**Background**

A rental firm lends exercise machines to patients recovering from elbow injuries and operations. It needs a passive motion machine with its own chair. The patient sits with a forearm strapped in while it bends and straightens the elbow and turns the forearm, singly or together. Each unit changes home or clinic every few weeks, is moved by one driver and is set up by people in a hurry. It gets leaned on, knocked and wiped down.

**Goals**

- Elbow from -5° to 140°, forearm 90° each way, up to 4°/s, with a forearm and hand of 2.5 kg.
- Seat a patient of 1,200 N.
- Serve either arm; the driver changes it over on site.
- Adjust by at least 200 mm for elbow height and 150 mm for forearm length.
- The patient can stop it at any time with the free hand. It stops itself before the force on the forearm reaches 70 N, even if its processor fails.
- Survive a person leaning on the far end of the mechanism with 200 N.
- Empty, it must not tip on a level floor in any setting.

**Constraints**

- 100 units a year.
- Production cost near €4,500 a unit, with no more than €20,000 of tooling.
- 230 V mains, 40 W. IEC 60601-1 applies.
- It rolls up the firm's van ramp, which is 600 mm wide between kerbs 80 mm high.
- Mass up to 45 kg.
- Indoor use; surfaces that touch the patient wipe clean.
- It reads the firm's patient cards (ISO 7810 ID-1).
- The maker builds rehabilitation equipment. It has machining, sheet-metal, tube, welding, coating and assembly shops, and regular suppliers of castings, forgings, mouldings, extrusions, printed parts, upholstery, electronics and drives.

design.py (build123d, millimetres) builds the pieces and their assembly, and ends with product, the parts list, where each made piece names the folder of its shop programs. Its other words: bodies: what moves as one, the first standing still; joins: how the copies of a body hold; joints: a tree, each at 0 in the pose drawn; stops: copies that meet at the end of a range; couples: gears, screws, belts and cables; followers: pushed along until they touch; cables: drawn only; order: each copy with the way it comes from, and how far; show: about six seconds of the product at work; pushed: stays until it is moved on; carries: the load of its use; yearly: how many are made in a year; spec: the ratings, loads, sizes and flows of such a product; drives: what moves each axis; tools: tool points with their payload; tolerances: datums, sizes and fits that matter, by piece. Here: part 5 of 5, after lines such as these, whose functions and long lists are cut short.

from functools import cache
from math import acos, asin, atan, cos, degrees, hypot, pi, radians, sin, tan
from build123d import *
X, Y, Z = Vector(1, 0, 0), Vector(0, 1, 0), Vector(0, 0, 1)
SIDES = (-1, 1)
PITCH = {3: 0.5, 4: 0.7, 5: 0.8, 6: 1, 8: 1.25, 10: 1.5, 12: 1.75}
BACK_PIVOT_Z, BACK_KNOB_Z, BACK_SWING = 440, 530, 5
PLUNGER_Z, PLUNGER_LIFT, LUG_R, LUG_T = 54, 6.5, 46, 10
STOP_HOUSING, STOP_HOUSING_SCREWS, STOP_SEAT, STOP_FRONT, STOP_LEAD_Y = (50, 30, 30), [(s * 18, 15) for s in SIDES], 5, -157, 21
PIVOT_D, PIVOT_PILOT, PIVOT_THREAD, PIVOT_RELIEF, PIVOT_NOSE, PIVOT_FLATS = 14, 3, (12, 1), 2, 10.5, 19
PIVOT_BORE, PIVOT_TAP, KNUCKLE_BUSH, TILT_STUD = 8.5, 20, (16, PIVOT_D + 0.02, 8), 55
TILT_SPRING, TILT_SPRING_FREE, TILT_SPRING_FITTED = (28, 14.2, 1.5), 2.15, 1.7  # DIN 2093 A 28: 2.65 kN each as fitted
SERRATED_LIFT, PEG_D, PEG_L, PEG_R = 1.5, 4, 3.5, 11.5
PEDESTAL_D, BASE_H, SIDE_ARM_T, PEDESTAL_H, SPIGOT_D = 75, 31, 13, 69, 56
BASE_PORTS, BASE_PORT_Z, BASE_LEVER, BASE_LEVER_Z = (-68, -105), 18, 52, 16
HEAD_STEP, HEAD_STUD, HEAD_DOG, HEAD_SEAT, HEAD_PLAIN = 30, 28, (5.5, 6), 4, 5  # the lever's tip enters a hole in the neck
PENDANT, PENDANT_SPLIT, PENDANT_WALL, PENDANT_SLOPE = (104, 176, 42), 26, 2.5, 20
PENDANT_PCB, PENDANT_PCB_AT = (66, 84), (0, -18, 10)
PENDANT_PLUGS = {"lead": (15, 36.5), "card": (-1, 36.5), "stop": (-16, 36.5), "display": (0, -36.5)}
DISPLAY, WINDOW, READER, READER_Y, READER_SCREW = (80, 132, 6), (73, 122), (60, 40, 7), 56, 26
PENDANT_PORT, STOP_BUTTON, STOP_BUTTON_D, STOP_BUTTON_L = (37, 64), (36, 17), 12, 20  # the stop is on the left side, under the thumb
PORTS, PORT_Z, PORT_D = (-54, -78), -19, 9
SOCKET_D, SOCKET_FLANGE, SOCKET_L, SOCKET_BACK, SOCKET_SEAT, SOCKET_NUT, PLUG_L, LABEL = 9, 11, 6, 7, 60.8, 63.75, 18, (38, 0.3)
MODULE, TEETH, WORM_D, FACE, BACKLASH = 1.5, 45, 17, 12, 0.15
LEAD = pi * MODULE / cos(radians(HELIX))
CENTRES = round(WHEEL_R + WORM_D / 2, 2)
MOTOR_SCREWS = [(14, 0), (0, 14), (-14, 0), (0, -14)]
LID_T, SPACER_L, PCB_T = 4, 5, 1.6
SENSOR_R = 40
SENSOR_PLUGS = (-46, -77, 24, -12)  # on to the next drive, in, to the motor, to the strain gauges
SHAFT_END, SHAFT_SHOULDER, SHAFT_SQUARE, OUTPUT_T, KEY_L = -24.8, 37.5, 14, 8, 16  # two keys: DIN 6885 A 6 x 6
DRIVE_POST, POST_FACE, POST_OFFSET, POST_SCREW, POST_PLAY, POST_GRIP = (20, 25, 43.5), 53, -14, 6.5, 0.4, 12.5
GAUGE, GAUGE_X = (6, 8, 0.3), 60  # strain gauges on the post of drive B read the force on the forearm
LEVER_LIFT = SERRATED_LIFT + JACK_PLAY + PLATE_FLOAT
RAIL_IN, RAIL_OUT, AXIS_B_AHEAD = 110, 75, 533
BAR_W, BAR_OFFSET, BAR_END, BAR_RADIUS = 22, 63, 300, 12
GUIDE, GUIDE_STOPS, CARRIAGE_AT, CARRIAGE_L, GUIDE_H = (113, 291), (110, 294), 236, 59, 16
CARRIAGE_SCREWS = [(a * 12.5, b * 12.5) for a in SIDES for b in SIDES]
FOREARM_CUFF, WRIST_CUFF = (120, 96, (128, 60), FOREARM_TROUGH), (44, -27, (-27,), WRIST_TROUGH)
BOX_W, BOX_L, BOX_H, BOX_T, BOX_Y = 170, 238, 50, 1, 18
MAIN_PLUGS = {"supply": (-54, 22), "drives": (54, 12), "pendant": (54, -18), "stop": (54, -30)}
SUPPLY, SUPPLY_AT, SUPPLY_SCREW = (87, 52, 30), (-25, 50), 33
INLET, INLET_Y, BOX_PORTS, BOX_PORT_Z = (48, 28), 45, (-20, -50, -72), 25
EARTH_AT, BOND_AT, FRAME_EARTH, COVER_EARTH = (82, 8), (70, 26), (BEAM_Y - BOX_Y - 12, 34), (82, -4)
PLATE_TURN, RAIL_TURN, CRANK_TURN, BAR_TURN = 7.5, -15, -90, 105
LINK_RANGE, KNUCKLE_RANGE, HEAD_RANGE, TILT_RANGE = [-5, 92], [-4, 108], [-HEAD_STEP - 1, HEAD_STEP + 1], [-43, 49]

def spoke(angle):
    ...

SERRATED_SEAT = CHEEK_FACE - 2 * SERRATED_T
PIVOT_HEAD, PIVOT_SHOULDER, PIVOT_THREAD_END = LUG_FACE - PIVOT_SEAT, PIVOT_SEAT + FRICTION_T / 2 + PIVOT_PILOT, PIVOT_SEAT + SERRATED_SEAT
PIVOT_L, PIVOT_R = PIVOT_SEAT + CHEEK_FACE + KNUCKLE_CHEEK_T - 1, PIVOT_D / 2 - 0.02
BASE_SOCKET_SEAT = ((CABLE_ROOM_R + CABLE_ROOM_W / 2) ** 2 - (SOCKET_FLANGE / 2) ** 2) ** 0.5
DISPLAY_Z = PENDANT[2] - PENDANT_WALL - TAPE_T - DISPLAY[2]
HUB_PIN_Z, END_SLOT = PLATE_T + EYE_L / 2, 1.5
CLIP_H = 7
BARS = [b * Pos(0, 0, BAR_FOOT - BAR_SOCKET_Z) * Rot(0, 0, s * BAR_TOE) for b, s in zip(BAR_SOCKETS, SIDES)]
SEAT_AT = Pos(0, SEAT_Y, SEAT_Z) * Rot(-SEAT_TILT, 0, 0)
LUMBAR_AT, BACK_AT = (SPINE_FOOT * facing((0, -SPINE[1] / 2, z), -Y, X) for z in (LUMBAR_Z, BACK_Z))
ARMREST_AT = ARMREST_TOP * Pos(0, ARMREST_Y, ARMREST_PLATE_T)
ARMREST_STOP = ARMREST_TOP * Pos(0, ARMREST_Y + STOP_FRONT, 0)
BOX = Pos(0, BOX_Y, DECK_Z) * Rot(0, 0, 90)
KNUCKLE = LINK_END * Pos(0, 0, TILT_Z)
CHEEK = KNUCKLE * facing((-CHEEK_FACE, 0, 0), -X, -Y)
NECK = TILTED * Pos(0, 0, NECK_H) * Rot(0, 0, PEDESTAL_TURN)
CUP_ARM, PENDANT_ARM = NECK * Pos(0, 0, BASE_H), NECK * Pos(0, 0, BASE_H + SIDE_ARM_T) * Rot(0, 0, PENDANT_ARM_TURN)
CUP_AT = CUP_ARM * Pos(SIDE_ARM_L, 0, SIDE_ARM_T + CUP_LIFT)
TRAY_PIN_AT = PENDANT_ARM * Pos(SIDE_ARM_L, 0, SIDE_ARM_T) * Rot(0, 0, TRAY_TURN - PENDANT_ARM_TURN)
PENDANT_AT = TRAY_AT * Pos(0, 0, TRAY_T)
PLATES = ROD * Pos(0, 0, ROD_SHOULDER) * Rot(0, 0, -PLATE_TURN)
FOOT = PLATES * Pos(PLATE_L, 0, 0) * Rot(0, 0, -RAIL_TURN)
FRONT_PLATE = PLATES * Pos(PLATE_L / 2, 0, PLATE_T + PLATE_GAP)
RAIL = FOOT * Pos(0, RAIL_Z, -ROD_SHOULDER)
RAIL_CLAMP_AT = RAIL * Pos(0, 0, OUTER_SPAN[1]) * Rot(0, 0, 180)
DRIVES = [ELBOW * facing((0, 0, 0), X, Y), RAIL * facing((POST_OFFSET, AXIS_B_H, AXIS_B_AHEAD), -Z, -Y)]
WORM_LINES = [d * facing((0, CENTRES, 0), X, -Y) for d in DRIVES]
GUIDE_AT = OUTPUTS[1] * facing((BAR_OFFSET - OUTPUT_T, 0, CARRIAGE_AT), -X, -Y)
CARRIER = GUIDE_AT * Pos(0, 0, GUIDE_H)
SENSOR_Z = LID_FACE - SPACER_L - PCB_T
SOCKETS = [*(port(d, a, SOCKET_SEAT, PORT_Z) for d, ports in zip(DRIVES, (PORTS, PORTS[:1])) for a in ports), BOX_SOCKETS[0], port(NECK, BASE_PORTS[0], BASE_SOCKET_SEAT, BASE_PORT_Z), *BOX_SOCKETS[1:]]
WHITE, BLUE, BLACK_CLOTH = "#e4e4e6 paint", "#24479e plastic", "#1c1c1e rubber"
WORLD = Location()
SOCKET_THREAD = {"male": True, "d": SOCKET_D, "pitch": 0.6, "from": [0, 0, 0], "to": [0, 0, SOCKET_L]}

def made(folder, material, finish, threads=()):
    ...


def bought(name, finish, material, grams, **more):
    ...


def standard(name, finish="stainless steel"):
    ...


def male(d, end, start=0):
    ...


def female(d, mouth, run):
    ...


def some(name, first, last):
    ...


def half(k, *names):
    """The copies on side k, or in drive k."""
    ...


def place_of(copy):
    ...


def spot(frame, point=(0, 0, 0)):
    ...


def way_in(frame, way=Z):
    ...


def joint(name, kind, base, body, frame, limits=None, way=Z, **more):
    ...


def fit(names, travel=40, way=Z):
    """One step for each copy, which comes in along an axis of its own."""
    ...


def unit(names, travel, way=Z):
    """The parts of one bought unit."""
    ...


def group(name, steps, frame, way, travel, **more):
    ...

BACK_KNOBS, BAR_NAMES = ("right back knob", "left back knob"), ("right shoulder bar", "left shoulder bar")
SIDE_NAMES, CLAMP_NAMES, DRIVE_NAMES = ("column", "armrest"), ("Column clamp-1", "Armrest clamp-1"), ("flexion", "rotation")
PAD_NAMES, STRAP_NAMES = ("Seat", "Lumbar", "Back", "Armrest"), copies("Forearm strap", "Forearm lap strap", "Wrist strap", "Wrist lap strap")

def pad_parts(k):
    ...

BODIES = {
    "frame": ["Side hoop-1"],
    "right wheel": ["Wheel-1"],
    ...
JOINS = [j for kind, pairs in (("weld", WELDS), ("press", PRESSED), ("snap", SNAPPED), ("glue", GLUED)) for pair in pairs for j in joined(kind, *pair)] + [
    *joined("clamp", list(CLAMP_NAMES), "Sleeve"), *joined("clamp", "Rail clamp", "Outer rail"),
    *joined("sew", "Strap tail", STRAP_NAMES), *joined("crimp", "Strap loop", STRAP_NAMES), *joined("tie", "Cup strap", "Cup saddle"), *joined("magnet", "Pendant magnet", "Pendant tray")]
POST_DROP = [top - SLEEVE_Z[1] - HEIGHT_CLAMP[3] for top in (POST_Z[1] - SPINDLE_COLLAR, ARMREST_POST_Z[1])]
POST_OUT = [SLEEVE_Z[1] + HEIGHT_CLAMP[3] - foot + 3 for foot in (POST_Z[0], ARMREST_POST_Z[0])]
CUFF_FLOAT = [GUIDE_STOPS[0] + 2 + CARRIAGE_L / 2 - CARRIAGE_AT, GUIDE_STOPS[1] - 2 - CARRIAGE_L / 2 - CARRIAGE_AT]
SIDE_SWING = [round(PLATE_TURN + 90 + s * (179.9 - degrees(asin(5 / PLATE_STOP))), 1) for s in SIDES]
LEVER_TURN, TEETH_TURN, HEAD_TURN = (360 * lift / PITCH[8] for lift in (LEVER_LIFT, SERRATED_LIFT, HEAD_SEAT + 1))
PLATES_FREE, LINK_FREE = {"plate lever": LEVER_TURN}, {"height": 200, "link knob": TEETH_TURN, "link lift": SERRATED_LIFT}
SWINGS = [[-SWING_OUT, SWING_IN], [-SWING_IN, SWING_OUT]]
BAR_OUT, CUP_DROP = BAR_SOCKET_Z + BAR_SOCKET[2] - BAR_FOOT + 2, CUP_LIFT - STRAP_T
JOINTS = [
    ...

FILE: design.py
    joint("pendant swing", "hinge", "pedestal", "pendant arm", PENDANT_ARM * Pos(0, 0, SIDE_ARM_T / 2), [-88, 72], holds_by=["Arm screw-2", "Pedestal-1"]),
    joint("flexion", "hinge", "pedestal", "crank", DRIVES[0], [-5, 140], -Z),
    joint("flexion worm", "hinge", "pedestal", "flexion worm", WORM_LINES[0]),
    # As the lever is backed off, the nut on its stud lifts the front plate's teeth out of those of hub and foot.
    # The rail is then set in steps of 6 degrees at each eye, or swung over for the other arm.
    # For a forearm under 240 it is set two teeth outward, so that the cuffs turn clear of drive A.
    joint("plate lever", "screw", "side plates", "plate lever", FRONT_PLATE, [0, LEVER_TURN], pitch=PITCH[8]),
    joint("plate lift", "slide", "side plates", "front plate", FRONT_PLATE, [0, LEVER_LIFT]),
    joint("side swing", "hinge", "crank", "side plates", PLATES * Pos(0, 0, HUB_PIN_Z), SIDE_SWING, holds_by=["Serrated plate-3", "Serrated plate-5"], after=PLATES_FREE),
    joint("rail angle", "hinge", "side plates", "rail", FOOT * Pos(0, 0, HUB_PIN_Z), [-218, 8], holds_by=["Serrated plate-4", "Serrated plate-6"], after=PLATES_FREE),
    joint("forearm length", "slide", "rail", "slide", RAIL_CLAMP_AT, [-RAIL_IN, RAIL_OUT], holds_by=["Rail clamp-1", "Inner rail-1"], after={"cuff float": CUFF_FLOAT[0]}),
    joint("rotation", "hinge", "slide", "cuff bar", DRIVES[1], [BAR_TURN - 180, BAR_TURN], -Z),
    joint("rotation worm", "hinge", "slide", "rotation worm", WORM_LINES[1]),
    # The cuffs are free on their guide, and follow the forearm.
    joint("cuff float", "slide", "cuff bar", "cuffs", GUIDE_AT * Pos(0, 0, GUIDE_H / 2), CUFF_FLOAT, Y, holds_by="hand"),
]
STOPS = [{"joint": name, "at": at, "between": pair} for name, at, pair in (
    ("recline", -BACK_SWING, ["Back knob-1", "Back cheek-1"]), ("recline", BACK_SWING, ["Back knob-1", "Back cheek-1"]),
    *((name, at, [f"Swivel stop-{k + 1}", track]) for k, (name, limits, track) in enumerate((
        ("link swivel", LINK_RANGE, "Lower link plate-1"), ("knuckle swivel", KNUCKLE_RANGE, "Lower link plate-1"), ("head swivel", HEAD_RANGE, "Pedestal base-1"),
        ("tilt", TILT_RANGE, "Lower knuckle-1"))) for at in limits),
    *((f"{side} swing", SWINGS[k][k], half(k, "Swing stop", "Bracket arm")) for k, side in enumerate(SIDE_NAMES)),
    ("cheek lift", 0, some("Serrated plate", 1, 2)), ("cheek lift", SERRATED_LIFT, ["Tilt bearing-1", "Tilt lever-1"]),
    ("tilt lever", 0, ["Tilt lever-1", "Tilt bearing-1"]), ("tilt lever", TEETH_TURN, ["Tilt lever nut, thread lock-1", "Tilt pivot, thread lock-1"]),
    ("link lift", 0, ["Hub serrated plate-3", "Hub serrated plate-1"]), ("link lift", SERRATED_LIFT, ["Link bearing-1", "Link knob-1"]),
    *(("side swing", at, ["Plate stop-1", "Rod pin-1"]) for at in SIDE_SWING),
    ("plate lever", 0, ["Plate lever-1", "Front side plate-1"]), ("plate lever", LEVER_TURN, ["Plate lever nut-1", "Rear side plate-1"]),
    ("cup height", -CUP_DROP, ["Cup strap-1", "Side arm-1"]), ("height", -POST_DROP[0], ["Swivel spindle-1", "Column clamp-1"]), ("armrest height", -POST_DROP[1], ["Armrest plate-1", "Armrest clamp-1"]),
    ("forearm length", -RAIL_IN, ["Inner rail-1", "Rail screw, thread lock-2"]), ("forearm length", RAIL_OUT, ["Rail slider-1", "Rail clamp-1"]),
    ("cuff float", CUFF_FLOAT[0], ["Guide carriage-1", "Guide stop-1"]), ("cuff float", CUFF_FLOAT[1], ["Guide carriage-1", "Guide stop-2"]))]


def pad_steps(k, frame):
    board, foam, cover, *nuts = pad_parts(k)
    return group(PAD_NAMES[k] + " pad", [*fit([board]), *fit(nuts, 15), *fit([foam], 20), *fit([cover], 70)], frame, Z, 40)


def drive_steps(k):
    """A drive unit is built on the bench, round its gear case."""
    name, frame, own = DRIVE_NAMES[k], DRIVES[k], lambda *names: half(k, *names)
    bearing = lambda kind, n: [own(f"{kind} bearing {ring}")[n] for ring in ("inner", "outer")]
    worm = [*fit(own("Worm")), *unit(bearing("Worm", 0), 30)]
    shaft = [*fit(own("Output shaft")), *unit(bearing("Output", 0), 38), *fit(own("Key"), 8)]
    wheel = [*fit(own("Worm wheel")), *fit(own("Dog pin"), 16)]
    lid = [*fit(own("Gear lid")), *fit(own("Stop pin"), 16), *unit(bearing("Output", 1), 15)]
    motor = [*unit(own("Gearmotor", "Gearmotor shaft"), 20), *fit(own("Coupling"), 14, -Z), *fit(own("Motor mount"), 30, -Z), *fit(own("Motor screw"), 35)]
    return [
        *fit(own("Gear case")), *unit(bearing("Worm", 1), 60), *group(name + " shaft", shaft + group(name + " wheel", wheel, frame, -Z, 36), frame, -Z, 68),
        *group(name + " worm set", worm, frame, X, 62, lead=LEAD, at=spot(WORM_LINES[k])),
        *fit(own("Wheel shim"), 18, -Z), *group(name + " lid", lid, frame, -Z, 18), *fit(own("Lid screw"), 15),
        *fit(own("Encoder magnet"), 6, -Z), *fit(own("Shaft seal"), 24), *fit(own("Output sleeve"), 24),
        *fit(own("Worm shim"), 14), *group(name + " motor", motor, frame, X, 20), *fit(own("Mount screw"), 35),
        *fit(own("Board spacer"), 10), *fit(own("Sensor board"), 10, -Z), *fit(own("Sensor screw"), 15), *fit(own("Seam band"), 55)]


def shell_steps(k):
    """Drive B is closed on its post, once the strain gauges are plugged in."""
    name, frame, own = DRIVE_NAMES[k], DRIVES[k], lambda *names: half(k, *names)
    sockets = [(1, 2), (3,)][k]
    ports = [*fit([f"Socket-{n}" for n in sockets], 8, -Z), *fit([f"Socket nut-{n}" for n in sockets] + ["Blanking plug"] * k, 10)]
    return [
        *group(name + " inner shell", [*fit(own("Inner shell")), *fit(own("Tip insert"), 10)], frame, Z, 50),
        *group(name + " outer shell", [*fit(own("Outer shell")), *ports], frame, -Z, 40),
        *fit(own("Shell screw", "Tip screw"), 28)]


def post_steps(k):
    pins = [step for n, pin in enumerate(half(k, "Post pin")) for step in fit([pin], 8, Z * SIDES[n // 2])]
    return group(DRIVE_NAMES[k] + " post", fit(half(k, "Drive post")) + pins + fit(["Strain gauge"] * k, 5), DRIVES[k], -X, (32, 10)[k])


def faced_pad(name):
    return [*fit(f"{name} pad"), *fit(f"{name} cover", 40)]


def bracket_steps(k):
    own = lambda *names: half(k, *names)
    steps = [*fit(own("Bracket bush")), *fit(own("Bracket arm"), 20, -X), *fit(own("Sleeve"), 20, X * SIDES[k]), *fit(own("Plunger lug"), 20, Y),
             *fit(own("Sleeve liner"), 230, -Z), *fit([CLAMP_NAMES[k]], 26), *fit(own("Clamp screw", "Height lever")), *fit([f"Cable clip-{k + 1}"], 10)]
    return [*group(SIDE_NAMES[k] + " bracket", steps, WORLD, Z, 55), *group(SIDE_NAMES[k] + " disc", fit(own("Index disc", "Swing stop"), 12), WORLD, Z, 20),
            *fit(own("Disc screw, thread lock"), 20), *unit(own("Plunger body", "Plunger pin"), 20)]


def side_steps(k):
    own = lambda *names: half(k, *names)
    return [*fit(own("Runner")), *fit(own("Side hoop")), *fit(own("Axle boss"), 60), *fit(own("Wheel stay"), 20), *fit(own("Wheel gusset"), 20, X)]


FRAME_STEPS = [
    {"put": ["Runner-1"]}, *side_steps(0)[1:], *fit(["Cross member", "Swing beam"], 20, X), *group("right side", side_steps(1), WORLD, X, 20), *fit("Swing pin"),
    *fit("Seat bearer", 20, -Z), *fit("Back post", 70), *fit("Post boss", 35), *fit("Back panel", 45, -Z), *fit(["Runner plug", "Back post plug", "Stay plug"], 15), *fit("Foot", 15, -Z),
    *fit("Foot screw", 20), *unit(half(0, "Wheel", "Wheel axle tube"), 20), *unit(half(1, "Wheel", "Wheel axle tube"), 20), *fit(["Wheel washer", "Wheel screw"], 45)]
BOX_STEPS = [
    *group("control box", [*fit("Box base"), *fit("Cover nut", 5), *fit(["Standoff", *some("Earth stud", 1, 2)], 12, -Z), *fit("Mains inlet", 25),
                           *fit(["Socket-4", "Lead socket", "Stop socket"], 8, -Z), *fit(["Socket nut-4", "Socket nut-6", "Socket nut-7"], 8), *fit(some("Earth tag", 1, 2) + some("Earth nut", 1, 2), 12), *fit("Power supply", 55), *fit("Supply screw", 10)], BOX, Z, 70),
    *fit(["Box screw", "Frame earth tag", "Frame earth screw"], 15), *fit("Main board", 50), *fit("Main board screw", 10),
    *group("box lid", [*fit("Box cover"), *fit("Earth stud-3", 12, -Z), *fit(["Earth tag-3", "Earth nut-3"], 12)], BOX, Z, 55), *fit("Cover screw", 12)]
BACK_STEPS = [
    *group("back frame", [*fit("Back tube"), *fit("Back cheek", 10, -Z), *fit(["Spine", "Spine cap"], 20), *fit("Bar socket", 20, Y)], WORLD, Y, 50),
    *fit("Back pivot screw, thread lock", 28), *fit("Back knob", 42), *pad_steps(1, LUMBAR_AT), *pad_steps(2, BACK_AT), *fit("Back pad screw, thread lock"),
    *(step for k, name in enumerate(BAR_NAMES) for step in group(name, fit(half(k, "Shoulder bar", "Bar grip"), 110), BARS[k], Z, BAR_OUT + 5)), *fit("Bar knob", 15)]
ARMREST_STEPS = group("armrest", [*fit("Armrest post"), *fit("Armrest plate", 10), *pad_steps(3, ARMREST_AT), *fit("Armrest screw", 24),
                                  *group("armrest stop", [*fit("Stop housing"), *fit("Stop button-2", 22), *fit("Stop button nut-2", 19), *fit("Lead relief-2", 22)], WORLD, -Z, 15),
                                  *fit("Stop housing screw")],
                      WORLD, Z, POST_OUT[1] + 5)
COLUMN_STEPS = [
    *group("column", [*fit("Column post"), *fit("Swivel spindle", 50), *fit("Post key", 30), *fit("Post plug", 12)], WORLD, Z, POST_OUT[0] + 5),
    *group("swivel block", [*fit("Swivel block"), *fit("Swivel bush", 25, -Z), *fit(["Link brace", "Brace screw"], 20)], WORLD, Z, 135),
    *fit(["Swivel ring", "Swivel collar", "Swivel washer", "Link spacer", "Lower link plate"], 85), *fit("Check bar", 10),
    *(step for k in (0, 1) for step in group(
        f"hub {k + 1}", [*fit(half(k, "Link hub") + [f"Swivel stop-{k + 1}", f"Hub serrated plate-{k + 1}"], 14), *fit(half(k, "Hub lining"), 8, -Z)], WORLD, Z, 40)),
    *fit("Hub pin-1", 45), *group("upper plate", fit(["Upper link plate", *half(1, "Hub serrated plate")], 8), WORLD, Z, 25), *fit(["Link cap-1", "Cap screw, thread lock-1"], 25),
    *fit(["Thrust ring", "Link bearing", "Link knob"], 44), *fit("Lower knuckle", 60), *fit("Hub pin-2", 45), *fit(["Link cap-2", "Cap screw, thread lock-2"], 25),
    *fit(["Cheek pin", "Knuckle bush"], 20), *group("neck", [*fit("Upper knuckle"), *fit(["Swivel stop-3", "Swivel stop-4", "Serrated plate-2"], 20), *fit("Friction washer", 8, -Z)], KNUCKLE, -X, 25),
    *fit(["Tilt shim", "Tilt spring"], 15), *fit("Tilt pivot, thread lock", 48),
    *group("cheek", fit(["Knuckle cheek", "Serrated plate-1"], 8), CHEEK, Z, 15), *fit("Tilt bearing", 15), *fit("Tilt lever", 58), *fit("Tilt lever nut, thread lock", 10)]
BASE_STEPS = [*fit("Pedestal base"), {"put": ["Socket-5"], "path": [[6.2 * v for v in way_in(SOCKETS[4], -Z)], [25 * v for v in way_in(NECK)]]}, *fit(["Socket nut-5", "Strain relief"], 14)]
PEDESTAL_STEPS = [
    *group("pedestal", [*fit("Pedestal"), *fit(["Side arm-2", "Side arm-1"], 30, -Z), *group("wired base", BASE_STEPS, NECK, -Z, 30), *fit("Stack screw"), *fit("Arm screw", 14)], NECK, Z, 32),
    *fit("Pedestal lever", 32), *post_steps(0), *group("drive A", drive_steps(0) + shell_steps(0), DRIVES[0], -X, 20), *fit(half(0, "Post washer", "Post screw, thread lock"), 80),
    *group("arm cup", [*fit("Cup stem"), *fit("Cup saddle", 30), *fit("Cup hook and loop", 30), *group("cup pad", faced_pad("Cup"), CUP_AT, Z, 30),
                       {"put": ["Cup strap-1"], "in_place": "tied"}], CUP_AT, Z, 60), *fit("Cup knob", 15),
    *group("tray", [*fit("Tray pin"), *fit("Tray foot", 10), *fit("Tray stand", 10, -Y), *fit("Pendant tray", 15)], TRAY_PIN_AT, Z, 32), *fit("Tray screw", 15)]
RAIL_STEPS = [
    *group("crank", [*fit("Crank plate"), *fit("Crank arm", 15), *fit("Cross rod", 12)], DRIVES[0], Z, 10), *fit(half(0, "Output washer", "Output screw, thread lock"), 18),
    *group("rear plate", fit(["Rear side plate", *half(0, "Plate bush"), "Plate stop", "Plate spacer"], 10), PLATES, Z, 36), *group("rod hub", fit(["Rod hub", "Serrated plate-5"], 8), PLATES, Z, 36),
    *fit("Rod pin", 38), *fit("Foot pin", 38, -Z),
    *group("rail", [*fit("Rail foot"), *fit(["Rail saddle", "Serrated plate-6"], 10), *fit("Outer rail", 10, Y), *fit("Rail screw, thread lock", 22), *fit(["Outer rail plug", "Cable clip-3"], 10)], FOOT, Z, 30),
    *fit("Foot cross pin", 32), *group("front plate", [*fit(["Front side plate", *half(1, "Plate bush"), *some("Serrated plate", 3, 4)], 10), *fit(["Plate lever", "Plate lever nut-2"], 48)], PLATES, Z, 24),
    *fit("Plate lever nut-1", 12),
    *group("inner rail", [*fit("Inner rail"), *fit("Rail slider", 85, -Z)], RAIL, Z, 145), *fit("Rail clamp", 245), *fit("Rail lever", 32), *fit("Rail core", 42),
    *fit("Inner rail plug", 12), *post_steps(1), *group("drive B", drive_steps(1), DRIVES[1], -X, 8), *fit(half(1, "Post washer", "Post screw, thread lock"), 80), *shell_steps(1)]
CUFF_STEPS = [
    *fit("Cuff carrier"), *fit(["Forearm cuff", "Wrist cuff", "Cuff rivet"], 12), *fit("Cuff hook and loop", 45),
    *(step for k in (1, 3, 0, 2, 4, 5) for step in group(
        f"strap {k + 1}", [*fit([STRAP_NAMES[k]]), *fit([f"Strap tail-{k + 1}"], 8), {"put": [f"Strap loop-{k + 1}"], "in_place": "opened"}], CARRIER, Y if k < 4 else -Y, 115)),
    *fit("Strap rivet", 10)]
BAR_STEPS = group("cuff bar", [
    *fit("Cuff bar"), *unit(["Guide rail-1", "Guide carriage-1"], 20), *fit(some("Guide screw", 3, 5) + ["Guide screw-1"], 22),
    {**fit(["Guide screw-2"], 22)[0], "aside": {"Guide carriage-1": [40 * v for v in way_in(GUIDE_AT, -Y)]}}, *fit("Guide stop", 22), *group("cuffs", CUFF_STEPS, CARRIER, Z, 15),
    *fit("Carrier screw, thread lock", 12), *group("forearm pad", faced_pad("Forearm"), CARRIER, Y, 130),
    *group("wrist pad", faced_pad("Wrist"), CARRIER, -Y, 55)], DRIVES[1], Z, 10) + fit(half(1, "Output washer", "Output screw, thread lock"), 18)
PENDANT_STEPS = group("pendant", [
    *fit("Pendant base"), *fit(["Stop button-1", "Lead relief-1"], 22), *fit("Stop button nut-1", 19), *fit("Pendant magnet", 5, -Z), *fit(["Pendant board", "Card reader", "Pendant board screw"], 30),
    *group("pendant lid", [*fit("Pendant top"), *fit(["Display tape", "Display"], 20, -Z)], PENDANT_AT, Z, 20), *fit("Pendant screw", 38)], PENDANT_AT, Y, 20)
ORDER = [*FRAME_STEPS, *BOX_STEPS, *bracket_steps(0), *bracket_steps(1), *pad_steps(0, SEAT_AT), *fit("Seat screw", 15), *BACK_STEPS, *ARMREST_STEPS, *COLUMN_STEPS,
         *PEDESTAL_STEPS, *RAIL_STEPS, *BAR_STEPS, *PENDANT_STEPS, *fit(["Plug", "Lead plug", "Stop plug"], 7)]


def cable(d, finish, *points):
    """Points are (body, frame, point) and, where the way is not just onward, that way."""
    at = [Vector(spot(p[1], p[2])) for p in points]
    onward = lambda k: ((at[min(k + 1, len(at) - 1)] - at[k]) / max((at[min(k + 1, len(at) - 1)] - at[k]).length, 1)
                        + (at[k] - at[max(k - 1, 0)]) / max((at[k] - at[max(k - 1, 0)]).length, 1))
    return {"d": d, "finish": finish, "through": [[p[0], list(at[k]), way_in(p[1], p[3]) if len(p) > 3 else way_in(WORLD, onward(k))] for k, p in enumerate(points)]}


def relief(number, body, outward, kind="Strain relief"):
    """Through a strain relief."""
    place = place_of(f"{kind}-{number}")
    return [(body, place, (0, 0, z), Z * outward) for z in (-5, 22)[::outward]]


def plugged(copy, body, outward):
    """Through the bend relief of a plug."""
    return [(body, place_of(copy), (0, 0, z), Z * outward) for z in (4, PLUG_L)[::outward]]


def clipped(number, body, way):
    return [(body, place_of(f"Cable clip-{number}"), (0, way * y, CLIP_H), Y * way) for y in (-5, 5)]


def free(body, *points, frame=WORLD):
    return [(body, frame, p) for p in points]


def coiled(points, radius, pitch):
    """Turns round a line that runs from the frame to the pendant."""
    line = Spline(*points)
    count = 4 * round(line.length / pitch)
    places = [Plane(line @ (k / count), (line % (k / count)).cross(Y), line % (k / count)).location * Rot(0, 0, 90 * k) for k in range(count + 1)]
    return [("frame" if k < count / 2 else "pendant arm", place, (radius, 0, 0), (0, 2 * pi * radius, pitch)) for k, place in enumerate(places)]


def on_board(frame, plug, lift=4):
    return "frame" if frame is MAIN_BOARD else "pendant arm", frame, (*plug, lift)

def cores(run):
    """Power, return and signal side by side; run gives the points of core -1, 0 or 1."""
    return [cable(1.3, colour, *run(n)) for n, colour in enumerate(("red plastic", "black plastic", LEAD_WIRE), -1)]


def drive_leads(k):
    body, frame = ("pedestal", "slide")[k], DRIVES[k]
    plug = lambda a, n: [(body, frame, spoke(a + 2.2 * n) * r + Z * (SENSOR_Z + PCB_T + 2), -spoke(a)) for r in (SENSOR_R + 3, SENSOR_R - 2)]
    leads = cores(lambda n: [(body, frame, (148, CENTRES - 14, 1.5 * n), -Y), (body, frame, (136, 17, 1.5 * n - 3), -X), (body, frame, (66, 19 + 1.5 * n, -16), -X),
                             *plug(SENSOR_PLUGS[2], n)])
    for a, b in [zip(PORTS, SENSOR_PLUGS), [(PORTS[0], SENSOR_PLUGS[1])]][k]:  # the loops are long enough to plug the board with the outer shell off
        turn = 1 if b > a else -1
        beside = lambda angle, r, z, way: (body, frame, spoke(angle) * r + Z * z, way)
        leads += cores(lambda n: [beside(a + 1.6 * n, SOCKET_SEAT - SOCKET_BACK, PORT_Z, -spoke(a)), beside(a + 1.6 * n, 49.8, PORT_Z + 6, Z), beside(a + 1.6 * n, 55, 18, Z),
                                  beside(a + 7 * turn, 56, 25 - 1.5 * n * turn, spoke(a + 97 * turn)), beside(a + 14 * turn - 1.6 * n, 56, 18, -Z),
                                  beside(a + 10 * turn - 1.6 * n, 51, -20, -Z), *plug(b, -n)])
    for gauge, n in [(s, n) for s in SIDES for n in SIDES] * k:  # the far gauge's leads pass round the post
        at = lambda x, y, z, way: (body, frame, (x, POST_OFFSET + y + 0.6 * n, z), way)
        around = [at(58, 6, 19.5, Y), at(58.3, 13, 12, -Z), at(58.3, 13, -10, -Z), at(54, 6, -23, (-2, -1, -2))] if gauge > 0 else [at(54.5, 1.5, -22, (-2, 0, -2))]
        leads.append(cable(0.8, LEAD_WIRE, at(GAUGE_X - 2.4, 0, gauge * (DRIVE_POST[1] / 2 + GAUGE[2]), Z * gauge), *around, *plug(SENSOR_PLUGS[3], 0.8 * gauge + 0.4 * n)))
    return leads


PALE, LEAD_WIRE = "#dcdcd8 plastic", "#55585a plastic"
MAIN_BOARD, PENDANT_BOARD = place_of("Main board-1"), place_of("Pendant board-1")
INLET_BACK, TAG_Z, SUPPLY_ENDS = BOX_L / 2 - 20, BOX_T + 1.4, [SUPPLY_AT[0] + s * SUPPLY[0] / 2 for s in SIDES]

# Mains: 230 V, class I, through the inlet's switch and two 1 A fuses to the supply; the earth wire has its own stud on the box,
# and a second stud bonds the cover and the chair's frame.
# 24 V, 1.7 A: supply to the main board, behind a 2 A fuse, and through a 0.2 A fuse to the pendant. The stop relay passes it to two DRV8870 bridges.
# The processor sets their current limits for each angle, direction and patient; they can't exceed 0.65 A for A and 0.25 A for B.
# The force on the forearm is measured past the worm and the arm's dead weight: a bridge of strain gauges on B's post and an INA333 on its sensor board
# give 1 V for 50 N at the cuffs. The processor turns A back at the patient's limit, from 2 N m on the elbow. Without the processor, a window comparator
# clears the stop's flip-flop at 50 N either way (12 N m), or if a core breaks. After a stop the arm is freed by pulling the straps open.
# 5 V, 1 A: a converter on the main board, for the angle chips, the Hall encoders and the bridge, and another in the pendant, for the display.
# 3.3 V, 0.1 A: a regulator on each board with a processor.
# Motors A and B, their Hall encoders, both MT6701 angle chips and the force signal: twelve cores of 0.14 mm2 from the box to drive A, seven of them on to drive B.
# The two leads that flex have a plug at each end, and slide in their guides; the loop behind the seat pays out as the column is raised.
# The short one from the pedestal to drive A never moves: its bare end goes in through the relief, and is soldered to the socket on the bench.
# Pendant: six cores, for 24 V, RS-485 and the two contacts of the stop switch. The first lies in the relay's coil circuit; either clears a flip-flop,
# which keeps the relay open and the bridges' inputs low until a new start. The processor reads both contacts and the motor rail,
# so a bridged contact or a welded relay is found. There are no brakes or fans.
# Armrest: four cores, for the two contacts of its stop switch, each in series with its twin in the pendant. With this lead unplugged the drives stay off.
# The lead is long enough to follow the armrest to the other sleeve.
CABLES = [
    *(cable(2.4, colour, ("frame", BOX, (INLET_BACK, y, BOX_PORT_Z), -X), ("frame", BOX, (SUPPLY_ENDS[1], y + 4, 20), -X)) for y, colour in ((56, "brown plastic"), (46, "blue plastic"))),
    cable(2.4, "green plastic", ("frame", BOX, (INLET_BACK, 30, 18), -X), ("frame", BOX, (EARTH_AT[0], EARTH_AT[1] + 4, TAG_Z), -Y)),
    cable(2.4, "green plastic", ("frame", BOX, (BOND_AT[0] - 4, BOND_AT[1], TAG_Z), -X), ("frame", BOX, (FRAME_EARTH[0] + 5, FRAME_EARTH[1], TAG_Z), -X)),
    cable(2.4, "green plastic", ("frame", BOX, (BOND_AT[0], BOND_AT[1] - 4, TAG_Z), -Y), ("frame", BOX, (68, 0, 14), (0, -1, 1)), ("frame", BOX, (64, -4, 34), Z),
          ("frame", BOX, (COVER_EARTH[0] - 4, COVER_EARTH[1], BOX_H + BOX_T - TAG_Z), X)),
    *(cable(2, colour, ("frame", BOX, (SUPPLY_ENDS[0], 38 + 2 * s, 16), -X), ("frame", BOX, (SUPPLY_ENDS[0] - 18 - 2 * s, 14, 15), -Y),
            (*on_board(MAIN_BOARD, (MAIN_PLUGS["supply"][0] - 2, MAIN_PLUGS["supply"][1] - 2 * s)), X)) for s, colour in ((1, "red plastic"), (-1, "black plastic"))),
    *(lead for name, y in zip(("drives", "pendant", "stop"), BOX_PORTS) for lead in cores(
        lambda n: [(*on_board(MAIN_BOARD, (MAIN_PLUGS[name][0], MAIN_PLUGS[name][1] + 2.5 * n)), X), ("frame", BOX, (BOX_L / 2 - BOX_T - SOCKET_BACK, y + 1.5 * n, BOX_PORT_Z), X)])),
    cable(6, PALE, *plugged("Plug-4", "frame", 1), *free("frame", (18, 196, 368), (8, 210, 300), (-14, 205, 215), (-62, 190, 180), (-112, 170, 215), (-150, 148, 310), (-178, 132, 368),
                                                        (-225, 120, 381)), *clipped(1, "column bracket", -1),
          *free("column bracket", (-367, 78, 402), (-358, 42, 470), (-334, 25, 541)),
          *free("pedestal", (-323, -12, 640), (-312, -55, 715), (-296, -92, 800), (-282, -116, 872)), *plugged("Plug-5", "pedestal", -1)),
    *cores(lambda n: [("pedestal", NECK, spoke(a) * r + Z * (BASE_PORT_Z + 1.5 * n), spoke(a + turn)) for a, r, turn in (
        (BASE_PORTS[0], BASE_SOCKET_SEAT - SOCKET_BACK, 180), (sum(BASE_PORTS) / 2, 21.5, -90), (BASE_PORTS[1], PEDESTAL_D / 2 - 5, 0))]),
    cable(6, PALE, *relief(1, "pedestal", 1), *plugged("Plug-2", "pedestal", -1)),
    cable(6, PALE, *plugged("Plug-1", "pedestal", 1), *free("pedestal", (-346, -102, 924), (-369, -134, 882), (-374, -172, 826), (-348, -230, 788)),
          *free("rail", (-293, -282, 782), (-253, -312, 810)), *free("rail", (-50, -64, 190), (-36, -24, 198), (-29, -12, 228), (-20, -15, 270), frame=RAIL),
          *clipped(3, "rail", 1), *free("rail", (4, -19, 350), (14, -30, 388), frame=RAIL),
          *free("slide", (25, -80, 424), (35, -78, 468), (50, -16, 500), (72, 20, 536), frame=RAIL), *plugged("Plug-3", "slide", -1)),
    *drive_leads(0), *drive_leads(1),
    cable(4, PALE, *plugged("Stop plug-1", "frame", 1), *free("frame", (74, 196, 368), (80, 208, 285), (92, 206, 200), (118, 196, 158), (143, 182, 200), (161, 156, 300), (178, 132, 368),
                                                             (225, 120, 381)), *clipped(2, "armrest bracket", 1),
          *free("armrest bracket", (367, 78, 402), (358, 42, 455), (346, 16, 520)), *relief(2, "armrest", -1, "Lead relief")),
    *(cable(1, "red plastic", ("armrest", ARMREST_STOP, (1.25 * n, STOP_LEAD_Y, 5 - STOP_HOUSING[2]), Z), ("armrest", ARMREST_STOP, (1.25 * n, 24, -19), Z),
            ("armrest", ARMREST_STOP, (1.25 * n, STOP_BUTTON_L, -STOP_HOUSING[2] / 2), -Y)) for n in (-1.5, -0.5, 0.5, 1.5)),
    cable(4, "black rubber", *plugged("Lead plug-1", "frame", 1), *free("frame", (20, 212, 392), (-60, 228, 400)),
          *coiled([(-105, 218, 420), (-190, 168, 564), (-252, 140, 694), (-313, 120, 862), (-325, 119, 893)], 7, 7), *free("pendant arm", (-335, 104, 920), (-346, 79, 962)),
          *relief(1, "pendant arm", -1, "Lead relief")),
    *cores(lambda n: [("pendant arm", PENDANT_AT, (PENDANT_PORT[0] + 1.4 * n, PENDANT_PORT[1], 5), Z), ("pendant arm", PENDANT_AT, (29 + 1.6 * n, 52, 21)),
                      (*on_board(PENDANT_BOARD, (PENDANT_PLUGS["lead"][0] + 1.4 * n, PENDANT_PLUGS["lead"][1])), -Y)]),
    *(cable(1, "red plastic", ("pendant arm", PENDANT_AT, (STOP_BUTTON_L - PENDANT[0] / 2, STOP_BUTTON[0] + 1.25 * n, STOP_BUTTON[1]), X),
            (*on_board(PENDANT_BOARD, (PENDANT_PLUGS["stop"][0] + 1.25 * n, PENDANT_PLUGS["stop"][1])), -Y)) for n in (-1.5, -0.5, 0.5, 1.5)),
    cable(1, LEAD_WIRE, ("pendant arm", PENDANT_AT, (-1, READER_Y + 4, PENDANT_PCB_AT[2] + 4), -Y), (*on_board(PENDANT_BOARD, PENDANT_PLUGS["card"]), -Y)),
    cable(1, LEAD_WIRE, ("pendant arm", PENDANT_AT, (0, -63, DISPLAY_Z), -Z), ("pendant arm", PENDANT_AT, (0, -66, 22), -Z), (*on_board(PENDANT_BOARD, PENDANT_PLUGS["display"]), Y)),
]


product = {
    "name": "Elbow mechanotherapy chair",
    "yearly": 100,
    "pieces": {
        "Side hoop": made("side_hoop", "mild steel S235", WHITE),
        "Runner": made("runner", "mild steel S235", WHITE),
        "Axle boss": made("axle_boss", "mild steel S235", WHITE),
        "Wheel stay": made("wheel_stay", "mild steel S235", WHITE),
        "Wheel gusset": made("wheel_gusset", "mild steel S235", WHITE),
        "Cross member": made("cross_member", "mild steel S235", WHITE),
        "Swing beam": made("swing_beam", "mild steel S235", WHITE),
        "Swing pin": made("swing_pin", "mild steel S235", WHITE),
        "Seat bearer": made("seat_bearer", "mild steel S235", WHITE),
        "Back post": made("back_post", "mild steel S235", WHITE),
        "Post boss": made("post_boss", "mild steel S235", WHITE),
        "Back panel": made("back_panel", "steel DC01", WHITE),
        "Runner plug": bought("rubber plug for 34 x 2 tube", "black rubber", "rubber", 7),
        "Back post plug": bought("ribbed plug for 40 x 30 tube", "white plastic", "LDPE", 5),
        "Stay plug": bought("ribbed plug for 25 x 25 x 1.5 tube", "white plastic", "LDPE", 3),
        "Foot": bought("saddle foot for 34 tube", "black rubber", "rubber", 6),
        "Foot screw": standard("TAPPING 4.8x13"),
        "Wheel": bought("transport wheel 75 x 24 with axle tube", "#55585a rubber", "rubber", 90),
        "Wheel axle tube": bought("transport wheel 75 x 24 with axle tube", "zinc steel", "mild steel S235", 12),
        "Wheel washer": standard("ISO7089 M8"),
        "Wheel screw": standard("ISO7380 M8x40"),
        "Box base": made("box_base", "steel DC01", WHITE),
        "Box cover": made("box_cover", "steel DC01", WHITE),
        "Box screw": standard("TAPPING 4.8x9.5"),
        "Cover nut": standard("CLINCH M4"),
        "Cover screw": standard("ISO7380 M4x8"),
        "Standoff": standard("STANDOFF M3x8"),
        "Main board": made("main_board", "FR4", "green plastic"),
        "Main board screw": standard("ISO7380 M3x6"),
        "Power supply": bought("enclosed medical power supply 230 V to 24 V 40 W", "black plastic", "PC V0", 190, threads=[female(3, (s * SUPPLY_SCREW, 0, 0), Z * 7) for s in SIDES]),
        "Supply screw": standard("ISO7380 M3x6"),
        "Mains inlet": bought("IEC 60320 C14 inlet 230 V with switch and two 1 A fuses", "black plastic", "PA6-GF30 V0", 35),
        "Earth stud": standard("STUD M4x10"),
        "Earth tag": bought("ring terminal M4 with toothed washer", "brass", "brass C260", 0.7),
        "Earth nut": standard("ISO4032 M4"),
        "Frame earth tag": bought("ring terminal M5 with toothed washer", "brass", "brass C260", 0.8),
        "Frame earth screw": standard("TAPPING 4.8x13"),
        "Index disc": made("index_disc", "aluminium 6061-T6", "#5a9fd4 paint"),
        "Swing stop": bought("hardened dowel ISO 8734 6 m6 x 24", "steel", "bearing steel 100Cr6", 5.3),
        "Disc screw, thread lock": standard("ISO10642 M6x16"),
        "Seat board": made("seat_board", "plywood", "beech"),
        "Seat foam": made("seat_foam", "foam", "#d9d2b0 plastic"),
        "Seat cover": made("seat_cover", "fabric", BLUE),
        "T-nut": bought("T-nut M6 x 9, DIN 1624", "zinc steel", "mild steel S235", 4, threads=[female(6, (0, 0, 1.2), Z * -10.2)]),
        "Seat screw": standard("ISO7380 M6x12"),
        "Back cheek": made("back_cheek", "mild steel S235", WHITE),
        "Back tube": made("back_tube", "mild steel S235", WHITE),
        "Spine": made("spine", "mild steel S235", WHITE),
        "Spine cap": made("spine_cap", "steel DC01", WHITE),
        "Bar socket": made("bar_socket", "mild steel S235", WHITE),
        "Bar knob": bought("thumb knob 20 with M6 x 12 stud", "black plastic", "PA6-GF30", 10, threads=[male(6, 12)]),
        "Shoulder bar": made("shoulder_bar", "mild steel S235", WHITE),
        "Bar grip": bought("foam grip 32 x 110 for 22 tube", "black rubber", "foam", 15),
        "Lumbar board": made("lumbar_board", "plywood", "beech"),
        "Lumbar foam": made("lumbar_foam", "foam", "#d9d2b0 plastic"),
        "Lumbar cover": made("lumbar_cover", "fabric", BLUE),
        "Back board": made("back_board", "plywood", "beech"),
        "Back foam": made("back_foam", "foam", "#d9d2b0 plastic"),
        "Back cover": made("back_cover", "fabric", BLUE),
        "Back pad screw, thread lock": standard("ISO7380 M6x12"),
        "Back pivot screw, thread lock": bought("shoulder screw ISO 7379 10 x 10, M8", "zinc steel", "alloy steel 42CrMo4", 20, threads=[male(8, 23, 10)]),
        "Back knob": bought("star knob 30 with M8 x 30 stud and 6 x 8 dog point", "black plastic", "PA6-GF30", 30, threads=[male(8, 30)]),
        "Bracket bush": made("bracket_bush", "mild steel S235", WHITE),
        "Bracket arm": made("bracket_arm", "mild steel S235", WHITE),
        "Plunger lug": made("plunger_lug", "mild steel S235", WHITE),
        "Sleeve": made("sleeve", "mild steel S235", WHITE),
        "Sleeve liner": made("sleeve_liner", "PA12", "white plastic"),
        "Cable clip": bought("self-adhesive cable guide, 8 mm eye", "white plastic", "PA6", 0.8),
        "Plunger body": bought("spring index plunger M10 x 1, hardened 5 mm pin", "black plastic", "mild steel S235", 10, threads=[{**male(10, LUG_T), "pitch": 1}]),
        "Plunger pin": bought("spring index plunger M10 x 1, hardened 5 mm pin", "black plastic", "mild steel S235", 8),
        "Column clamp": made("column_clamp", "aluminium 7075-T6", "black paint"),
        "Armrest clamp": made("armrest_clamp", "aluminium 7075-T6", "black paint"),
        "Clamp screw": standard("ISO7380 M6x35"),
        "Height lever": bought("adjustable clamping lever M6 x 35", "#d8d8d4 paint", "zinc", 35, threads=[male(6, 35)]),
        "Armrest post": made("armrest_post", "mild steel S235", WHITE),
        "Armrest plate": made("armrest_plate", "structural steel S355", WHITE),
        "Armrest board": made("armrest_board", "plywood", "beech"),
        "Armrest foam": made("armrest_foam", "foam", "#d9d2b0 plastic"),
        "Armrest cover": made("armrest_cover", "fabric", BLUE),
        "Armrest screw": standard("ISO7380 M6x20"),
        "Stop housing": made("stop_housing", "PA12", "#232427 plastic"),
        "Stop housing screw": standard("ISO7380 M4x12"),
        "Column post": made("column_post", "structural steel S355", WHITE),
        "Post plug": bought("ribbed plug for 25 x 25 x 2 tube", "black plastic", "LDPE", 4),
        "Post key": standard("ISO2338 4x26"),
        "Swivel spindle": made("swivel_spindle", "alloy steel 42CrMo4", WHITE),
        "Swivel bush": made("swivel_bush", "acetal (POM)", "black plastic"),
        "Swivel block": made("swivel_block", "aluminium 6061-T6", "aluminium"),
        "Swivel ring": made("swivel_ring", "acetal (POM)", "black plastic"),
        "Swivel collar": made("swivel_collar", "aluminium 6061-T6", "aluminium"),
        "Swivel washer": bought("wave spring washer 20.5 x 30 x 0.3, free height 2", "steel", "stainless spring steel 301", 0.9),
        "Link brace": made("link_brace", "aluminium 5052-H32", "aluminium"),
        "Brace screw": standard("ISO7380 M6x16"),
        "Lower link plate": made("lower_link_plate", "structural steel S355", "nickel"),
        "Check bar": made("check_bar", "steel C45", "blackened steel"),
        "Upper link plate": made("upper_link_plate", "structural steel S355", "nickel"),
        "Link hub": made("link_hub", "aluminium 6061-T6", "black paint"),
        "Hub lining": made("hub_lining", "phenolic laminate", "#2a2622 plastic"),
        "Hub serrated plate": bought("serrated locking plate 40 x 20, 90 teeth, four pegs, hardened", "steel", "stainless steel 420", 23),
        "Hub pin": bought("hardened dowel ISO 8734 5 m6 x 40", "steel", "bearing steel 100Cr6", 6.1),
        "Link bearing": bought("needle thrust bearing AXK 0821 with two AS washers", "steel", "bearing steel 100Cr6", 7),
        "Link knob": bought("star knob 42 with M8 x 40 stud", "black plastic", "PA6-GF30", 37, threads=[male(8, 40)]),
        "Link cap": made("link_cap", "aluminium 6061-T6", "aluminium"),
        "Cap screw, thread lock": standard("ISO10642 M8x20"),
        "Link spacer": made("link_spacer", "aluminium 6061-T6", "aluminium"),
        "Thrust ring": made("thrust_ring", "acetal (POM)", "black plastic"),
        "Lower knuckle": made("lower_knuckle", "alloy steel 42CrMo4", "nickel"),
        "Knuckle cheek": made("knuckle_cheek", "stainless steel 304", "stainless steel"),
        "Cheek pin": standard("ISO2338 5x16"),
        "Friction washer": made("friction_washer", "phenolic laminate", "#2a2622 plastic"),
        "Serrated plate": bought("serrated locking plate 30 x 14, 60 teeth, four pegs, hardened", "steel", "stainless steel 420", 14),
        "Tilt bearing": bought("needle thrust bearing AXK 0821 with two AS washers", "steel", "bearing steel 100Cr6", 7),
        "Tilt lever": bought("adjustable clamping lever M8 x 55", "#d8d8d4 paint", "zinc", 78, threads=[male(8, TILT_STUD)]),
        "Tilt lever nut, thread lock": standard("ISO4035 M8"),
        "Tilt pivot, thread lock": made("tilt_pivot", "alloy steel 42CrMo4", "nickel",
                                        [{**male(PIVOT_THREAD[0], PIVOT_THREAD_END, PIVOT_SHOULDER + PIVOT_RELIEF), "pitch": PIVOT_THREAD[1]}, female(8, (0, 0, -PIVOT_L), Z * PIVOT_TAP)]),
        "Tilt shim": bought("shim ring DIN 988 20 x 28 x 1", "steel", "spring steel", 2.4),
        "Tilt spring": bought(f"disc spring DIN 2093 A 28, 28 x 14.2 x 1.5, free height {TILT_SPRING_FREE}", "blackened steel", "spring steel", 5.4),
        "Upper knuckle": made("upper_knuckle", "stainless steel 303", "stainless steel",
                              [{**female(PIVOT_THREAD[0], (SERRATED_SEAT, 0, 0), X * (PIVOT_SHOULDER - PIVOT_THREAD_END)), "pitch": PIVOT_THREAD[1]}]),
        "Knuckle bush": bought("wrapped bronze bush 14 x 16", "bronze", "phosphor bronze", 3),
        "Swivel stop": bought("hardened dowel ISO 8734 6 m6 x 16", "steel", "bearing steel 100Cr6", 3.5),
        "Pedestal base": made("pedestal_base", "aluminium 6061-T6", "black paint"),
        "Pedestal lever": bought("adjustable clamping lever M8 x 22 with hardened 5.5 x 6 dog point", "#d8d8d4 paint", "zinc", 55, threads=[male(8, HEAD_STUD - HEAD_DOG[1])]),
        "Side arm": made("side_arm", "aluminium 6061-T6", "aluminium"),
        "Arm screw": standard("ISO4026 M6x8"),
        "Pedestal": made("pedestal", "aluminium 6061-T6", "aluminium"),
        "Stack screw": standard("ISO4762 M6x35"),
        "Cup stem": made("cup_stem", "stainless steel 304", "stainless steel"),
        "Cup saddle": made("cup_saddle", "stainless steel 304", "stainless steel"),
        "Cup hook and loop": bought("self-adhesive hook and loop patches 110 x 50, a mated pair", BLACK_CLOTH, "fabric", 3),
        "Cup pad": made("cup_pad", "foam", BLACK_CLOTH),
        "Cup cover": made("cup_cover", "fabric", BLACK_CLOTH),
        "Cup strap": made("cup_strap", "fabric", BLACK_CLOTH),
        "Cup knob": bought("thumb knob 20 with M6 x 12 stud", "black plastic", "PA6-GF30", 10, threads=[male(6, 12)]),
        "Tray pin": made("tray_pin", "mild steel S235", WHITE),
        "Tray foot": made("tray_foot", "steel DC01", WHITE),
        "Tray stand": made("tray_stand", "steel DC01", WHITE),
        "Pendant tray": made("pendant_tray", "steel DC01", WHITE),
        "Tray screw": standard("ISO4026 M6x10"),
        "Pendant base": made("pendant_base", "PA12", "#232427 plastic"),
        "Pendant top": made("pendant_top", "PA12", "#3c3f45 plastic"),
        "Pendant board": made("pendant_board", "FR4", "green plastic"),
        "Display": bought("5.5 inch colour touch display 5 V 1.5 W, serial", "#4a4a48 plastic", "glass", 110),
        "Display tape": bought("double-sided foam tape, 3 wide and 0.8 thick", "black rubber", "foam", 0.5),
        "Card reader": bought("ISO 7816 chip card socket on its carrier", "black plastic", "PBT-GF30", 14),
        "Pendant board screw": standard("TAPPING 2.9x9.5"),
        "Stop button": bought("latching mushroom stop switch, 22 head, M12 x 0.75, two normally closed contacts, 24 V 1 A", "red plastic", "PC", 9, threads=[{**male(STOP_BUTTON_D, 8), "pitch": 0.75}]),
        "Stop button nut": bought("panel nut M12 x 0.75", "brass", "brass C360", 1, threads=[{**female(STOP_BUTTON_D, (0, 0, 0), Z * 2), "pitch": 0.75}]),
        "Pendant magnet": standard("MAGNET 12x3"),
        "Pendant screw": standard("TAPPING 2.9x13"),
        "Gear case": made("gear_case", "aluminium 6061-T6", "aluminium"),
        "Shaft seal": bought("lip seal 25 x 32 x 5", "black rubber", "rubber NBR", 4),
        "Stop pin": bought("hardened dowel ISO 8734 6 m6 x 16", "steel", "bearing steel 100Cr6", 3.5),
        "Output shaft": made("output_shaft", "alloy steel 42CrMo4", "steel"),
        "Output sleeve": made("output_sleeve", "stainless steel 303", "stainless steel"),
        "Key": bought("parallel key DIN 6885 A 6 x 6 x 16", "steel", "steel C45", 4),
        "Worm wheel": bought("throated worm wheel, module 1.5, 45 teeth, for a single-start worm of 17, aluminium bronze CuAl10Fe5Ni5, with 20 H7 bore, two 6 keyways and pin hole", "bronze", "phosphor bronze", 288),
        "Dog pin": bought("hardened dowel ISO 8734 6 m6 x 20", "steel", "bearing steel 100Cr6", 4.4),
        "Wheel shim": bought("shim ring DIN 988 20 x 26 x 1", "steel", "spring steel", 2),
        "Output bearing inner": standard("BEARING 6004"),
        "Output bearing outer": standard("BEARING 6004"),
        "Encoder magnet": bought("encoder magnet 6 x 3, NdFeB, magnetised across its diameter", "nickel", "mild steel S235", 0.6),
        "Worm": made("worm", "steel C45", "steel"),
        "Worm bearing inner": bought("708 A angular-contact ball bearing 8 x 22 x 7, 30 degrees, sealed", "steel", "bearing steel 100Cr6", 4),
        "Worm bearing outer": bought("708 A angular-contact ball bearing 8 x 22 x 7, 30 degrees, sealed", "steel", "bearing steel 100Cr6", 8),
        "Worm shim": bought("shim ring DIN 988 16 x 22 x 0.5", "steel", "spring steel", 0.7),
        "Gear lid": made("gear_lid", "aluminium 6061-T6", "aluminium"),
        "Lid screw": standard("ISO7380 M4x12"),
        "Motor mount": made("motor_mount", "aluminium 6061-T6", "aluminium"),
        "Gearmotor": bought("DC gear motor 36 mm, 24 V 15 W 3000 rpm, 100:1, 2.5 N m, Hall encoder, suppression capacitors", "steel", "mild steel S235", 360, threads=[female(3, (x, y, 0), Z * 7) for x, y in MOTOR_SCREWS]),
        "Gearmotor shaft": bought("DC gear motor 36 mm, 24 V 15 W 3000 rpm, 100:1, 2.5 N m, Hall encoder, suppression capacitors", "steel", "steel C45", 11),
        "Coupling": bought("Oldham coupling 17 x 21, steel hubs and bronze disc, 5 N m, two 8 mm D-bores", "steel", "stainless steel 303", 26),
        "Motor screw": standard("ISO4762 M3x12"),
        "Mount screw": standard("ISO4762 M3x30"),
        "Board spacer": bought("spacer 6 x 3.2 x 5", "white plastic", "PA6", 0.2),
        "Sensor board": made("sensor_board", "FR4", "green plastic"),
        "Sensor screw": standard("ISO7380 M3x12"),
        "Seam band": made("seam_band", "PA12", "#232427 plastic"),
        "Inner shell": made("inner_shell", "PC-ABS V0", "#ececee plastic"),
        "Outer shell": made("outer_shell", "PC-ABS V0", "#ececee plastic"),
        "Tip insert": standard("INSERT M4x6"),
        "Shell screw": standard("ISO7380 M4x20"),
        "Tip screw": standard("ISO7380 M4x25"),
        "Drive post": made("drive_post", "aluminium 6061-T6", "aluminium"),
        "Strain gauge": bought("sealed foil strain gauge, two parallel grids of 1 kOhm, 5 V, with leads", "#b8752a plastic", "PET", 0.1),
        "Post pin": standard("ISO2338 4x10"),
        "Post washer": bought("hardened washer ISO 7092 M6", "zinc steel", "steel C45", 0.8),
        "Post screw, thread lock": standard("ISO4762 M6x70", "zinc steel"),  # class 10.9
        "Strain relief": bought("snap-in strain relief for 6 mm cable, 9 mm hole", "black rubber", "rubber", 2),
        "Socket": bought("keyed push-pull socket M9 x 0.6, 12 poles, 1.5 A, rear mounted, with leads", "black plastic", "PBT-GF30", 5, threads=[SOCKET_THREAD]),
        "Lead socket": bought("keyed push-pull socket M9 x 0.6, 6 poles, 2 A, rear mounted, with leads", "black plastic", "PBT-GF30", 5, threads=[SOCKET_THREAD]),
        "Socket nut": bought("panel nut M9 x 0.6", "black plastic", "brass C360", 0.7, threads=[{**SOCKET_THREAD, "male": False, "to": [0, 0, 2]}]),
        "Plug": bought("keyed push-pull plug, 12 poles, 1.5 A, with cable grip and bend relief", "black rubber", "PBT-GF30", 6),
        "Lead plug": bought("keyed push-pull plug, 6 poles, 2 A, with cable grip and bend relief", "black rubber", "PBT-GF30", 6),
        "Lead relief": bought("snap-in strain relief for 4 mm cable, 9 mm hole", "black rubber", "rubber", 2),
        "Stop socket": bought("keyed push-pull socket M9 x 0.6, 4 poles, 2 A, rear mounted, with leads", "black plastic", "PBT-GF30", 5, threads=[SOCKET_THREAD]),
        "Stop plug": bought("keyed push-pull plug, 4 poles, 2 A, with cable grip and bend relief", "black rubber", "PBT-GF30", 6),
        "Blanking plug": bought("rubber blanking plug for a 9 mm hole", "#dcdcd8 rubber", "rubber", 0.4),
        "Output washer": bought("large washer ISO 7093 M8", "stainless steel", "stainless steel 304", 6),
        "Output screw, thread lock": standard("ISO7380 M8x16"),
        "Crank arm": made("crank_arm", "structural steel S355", "nickel"),
        "Crank plate": made("crank_plate", "structural steel S355", "nickel"),
        "Cross rod": made("cross_rod", "alloy steel 42CrMo4", "nickel"),
        "Rod hub": made("rod_hub", "stainless steel 303", "stainless steel"),
        "Rod pin": bought("hardened dowel ISO 8734 5 m6 x 35", "steel", "bearing steel 100Cr6", 5.3),
        "Rear side plate": made("rear_side_plate", "structural steel S355", "nickel"),
        "Front side plate": made("front_side_plate", "structural steel S355", "nickel"),
        "Plate bush": bought("wrapped bronze bush 14 x 16", "bronze", "phosphor bronze", 2),
        "Plate stop": bought("hardened dowel ISO 8734 5 m6 x 20", "steel", "bearing steel 100Cr6", 3),
        "Plate spacer": made("plate_spacer", "aluminium 6061-T6", "aluminium"),
        "Plate lever": bought("adjustable clamping lever M8 x 45", "#d8d8d4 paint", "zinc", 59, threads=[male(8, 45)]),
        "Plate lever nut": standard("ISO7040 M8"),
        "Foot pin": made("foot_pin", "alloy steel 42CrMo4", "nickel"),
        "Foot cross pin": standard("ISO2338 4x28"),
        "Rail foot": made("rail_foot", "structural steel S355", "nickel"),
        "Rail saddle": made("rail_saddle", "structural steel S355", "nickel"),
        "Outer rail": made("outer_rail", "aluminium 6061-T6", WHITE),
        "Rail screw, thread lock": standard("ISO7380 M5x12"),
        "Outer rail plug": bought("ribbed plug for 40 x 20 flat-oval tube", "white plastic", "LDPE", 4),
        "Rail clamp": made("rail_clamp", "aluminium 7075-T6", "black paint"),
        "Rail lever": bought("adjustable clamping lever M6 x 25", "#d8d8d4 paint", "zinc", 31, threads=[male(6, 25)]),
        "Inner rail": made("inner_rail", "aluminium 6061-T6", WHITE),
        "Rail slider": made("rail_slider", "PA12", "white plastic"),
        "Rail core": made("rail_core", "aluminium 6061-T6", "aluminium"),
        "Inner rail plug": bought("ribbed plug for 30 x 15 flat-oval tube", "black plastic", "LDPE", 3),
        "Cuff bar": made("cuff_bar", "structural steel S355", "nickel"),
        "Guide rail": bought("MGN15H miniature ball guide, 178 long", "steel", "stainless steel 420", 185),
        "Guide screw": standard("ISO4762 M3x12"),
        "Guide stop": standard("ISO2338 4x20"),
        "Guide carriage": bought("MGN15H miniature ball guide, 178 long", "steel", "stainless steel 420", 90, threads=[female(3, (x, y, GUIDE_H), Z * -4) for x, y in CARRIAGE_SCREWS]),
        "Cuff carrier": made("cuff_carrier", "aluminium 5052-H32", "black paint"),
        "Carrier screw, thread lock": standard("ISO7380 M3x8"),
        "Forearm cuff": made("forearm_cuff", "aluminium 5052-H32", "black paint"),
        "Wrist cuff": made("wrist_cuff", "aluminium 5052-H32", "black paint"),
        "Cuff hook and loop": bought("self-adhesive hook and loop strips 25 x 12, a mated pair", BLACK_CLOTH, "fabric", 0.2),
        "Forearm pad": made("forearm_pad", "foam", BLACK_CLOTH),
        "Forearm cover": made("forearm_cover", "fabric", BLACK_CLOTH),
        "Wrist pad": made("wrist_pad", "foam", BLACK_CLOTH),
        "Wrist cover": made("wrist_cover", "fabric", BLACK_CLOTH),
        "Forearm strap": made("forearm_strap", "fabric", BLACK_CLOTH),
        "Forearm lap strap": made("forearm_lap_strap", "fabric", BLACK_CLOTH),
        "Wrist strap": made("wrist_strap", "fabric", BLACK_CLOTH),
        "Wrist lap strap": made("wrist_lap_strap", "fabric", BLACK_CLOTH),
        "Strap tail": made("strap_tail", "fabric", BLACK_CLOTH),
        "Strap loop": bought("strap loop 30 mm", "chrome", "stainless steel 304", 1.2),
        "Cuff rivet": standard("RIVET 4x7"),
        "Strap rivet": standard("RIVET 4x4"),
    },
    "bodies": BODIES,
    "joins": JOINS,
    "joints": JOINTS,
    "stops": STOPS,
    "followers": [{"joint": "plate lift", "between": ["Front side plate-1", "Plate lever nut-2"], "pushed": True},
                  {"joint": "check bar", "between": ["Check bar-1", "Swivel stop-1", "Swivel stop-2"], "pushed": True}],
    "couples": [{"follows": f"{name} worm", "drive": name, "ratio": -TEETH, "between": half(k, "Worm", "Worm wheel")} for k, name in enumerate(DRIVE_NAMES)],
    # 3000 rpm through 100:1 and 45:1 is 4 degrees a second; 2.5 N m through the worm at 40% is 45 N m. The bridges' current limits set the peaks.
    "drives": [{"joint": name, "by": half(k, "Gearmotor", "Gearmotor shaft"), "rated": rated, "peak": peak, "speed": 4}
               for k, (name, rated, peak) in enumerate(zip(DRIVE_NAMES, (34, 8), (40, 12)))],
    "tools": [{"on": "Forearm cuff-1", "at": spot(CARRIER, (0, FOREARM_CUFF[2][1], BAR_OFFSET - OUTPUT_T - GUIDE_H)), "payload_kg": 2.5}],
    "carries": [{"on": ["Seat cover-1"], "newtons": 1200}],
    # Empty, it stands on 12 degrees as drawn and on 13 as set for the left arm. With the head level, the column raised, the rail drawn out and every swivel
    # at its outward stop, it stands on 5.5 on the right and on 4 on the left. With the head tilted up as well, and the rail bent back over the column, 2 are left.
    "cables": CABLES,
    "order": ORDER,
    "tolerances": {"together": [["Link hub", "Swivel spindle"], ["Link hub", "Lower knuckle"], ["Rod hub", "Cross rod"], ["Rail foot", "Foot pin"], ["Bracket bush", "Plunger lug"]]},
    "show": [{"move": {"height": 30, "forearm length": -40}, "seconds": 1}, {"move": {"flexion": 110}, "seconds": 1.6}, {"move": {"rotation": 100}, "seconds": 1},
             {"move": {"flexion": 20, "rotation": -60}, "seconds": 1.6}, {"move": {"flexion": 0, "rotation": 0, "height": 0, "forearm length": 0}, "seconds": 1}],
    "spec": {"grams": 34000, "volts": 230, "watts": 40},
}
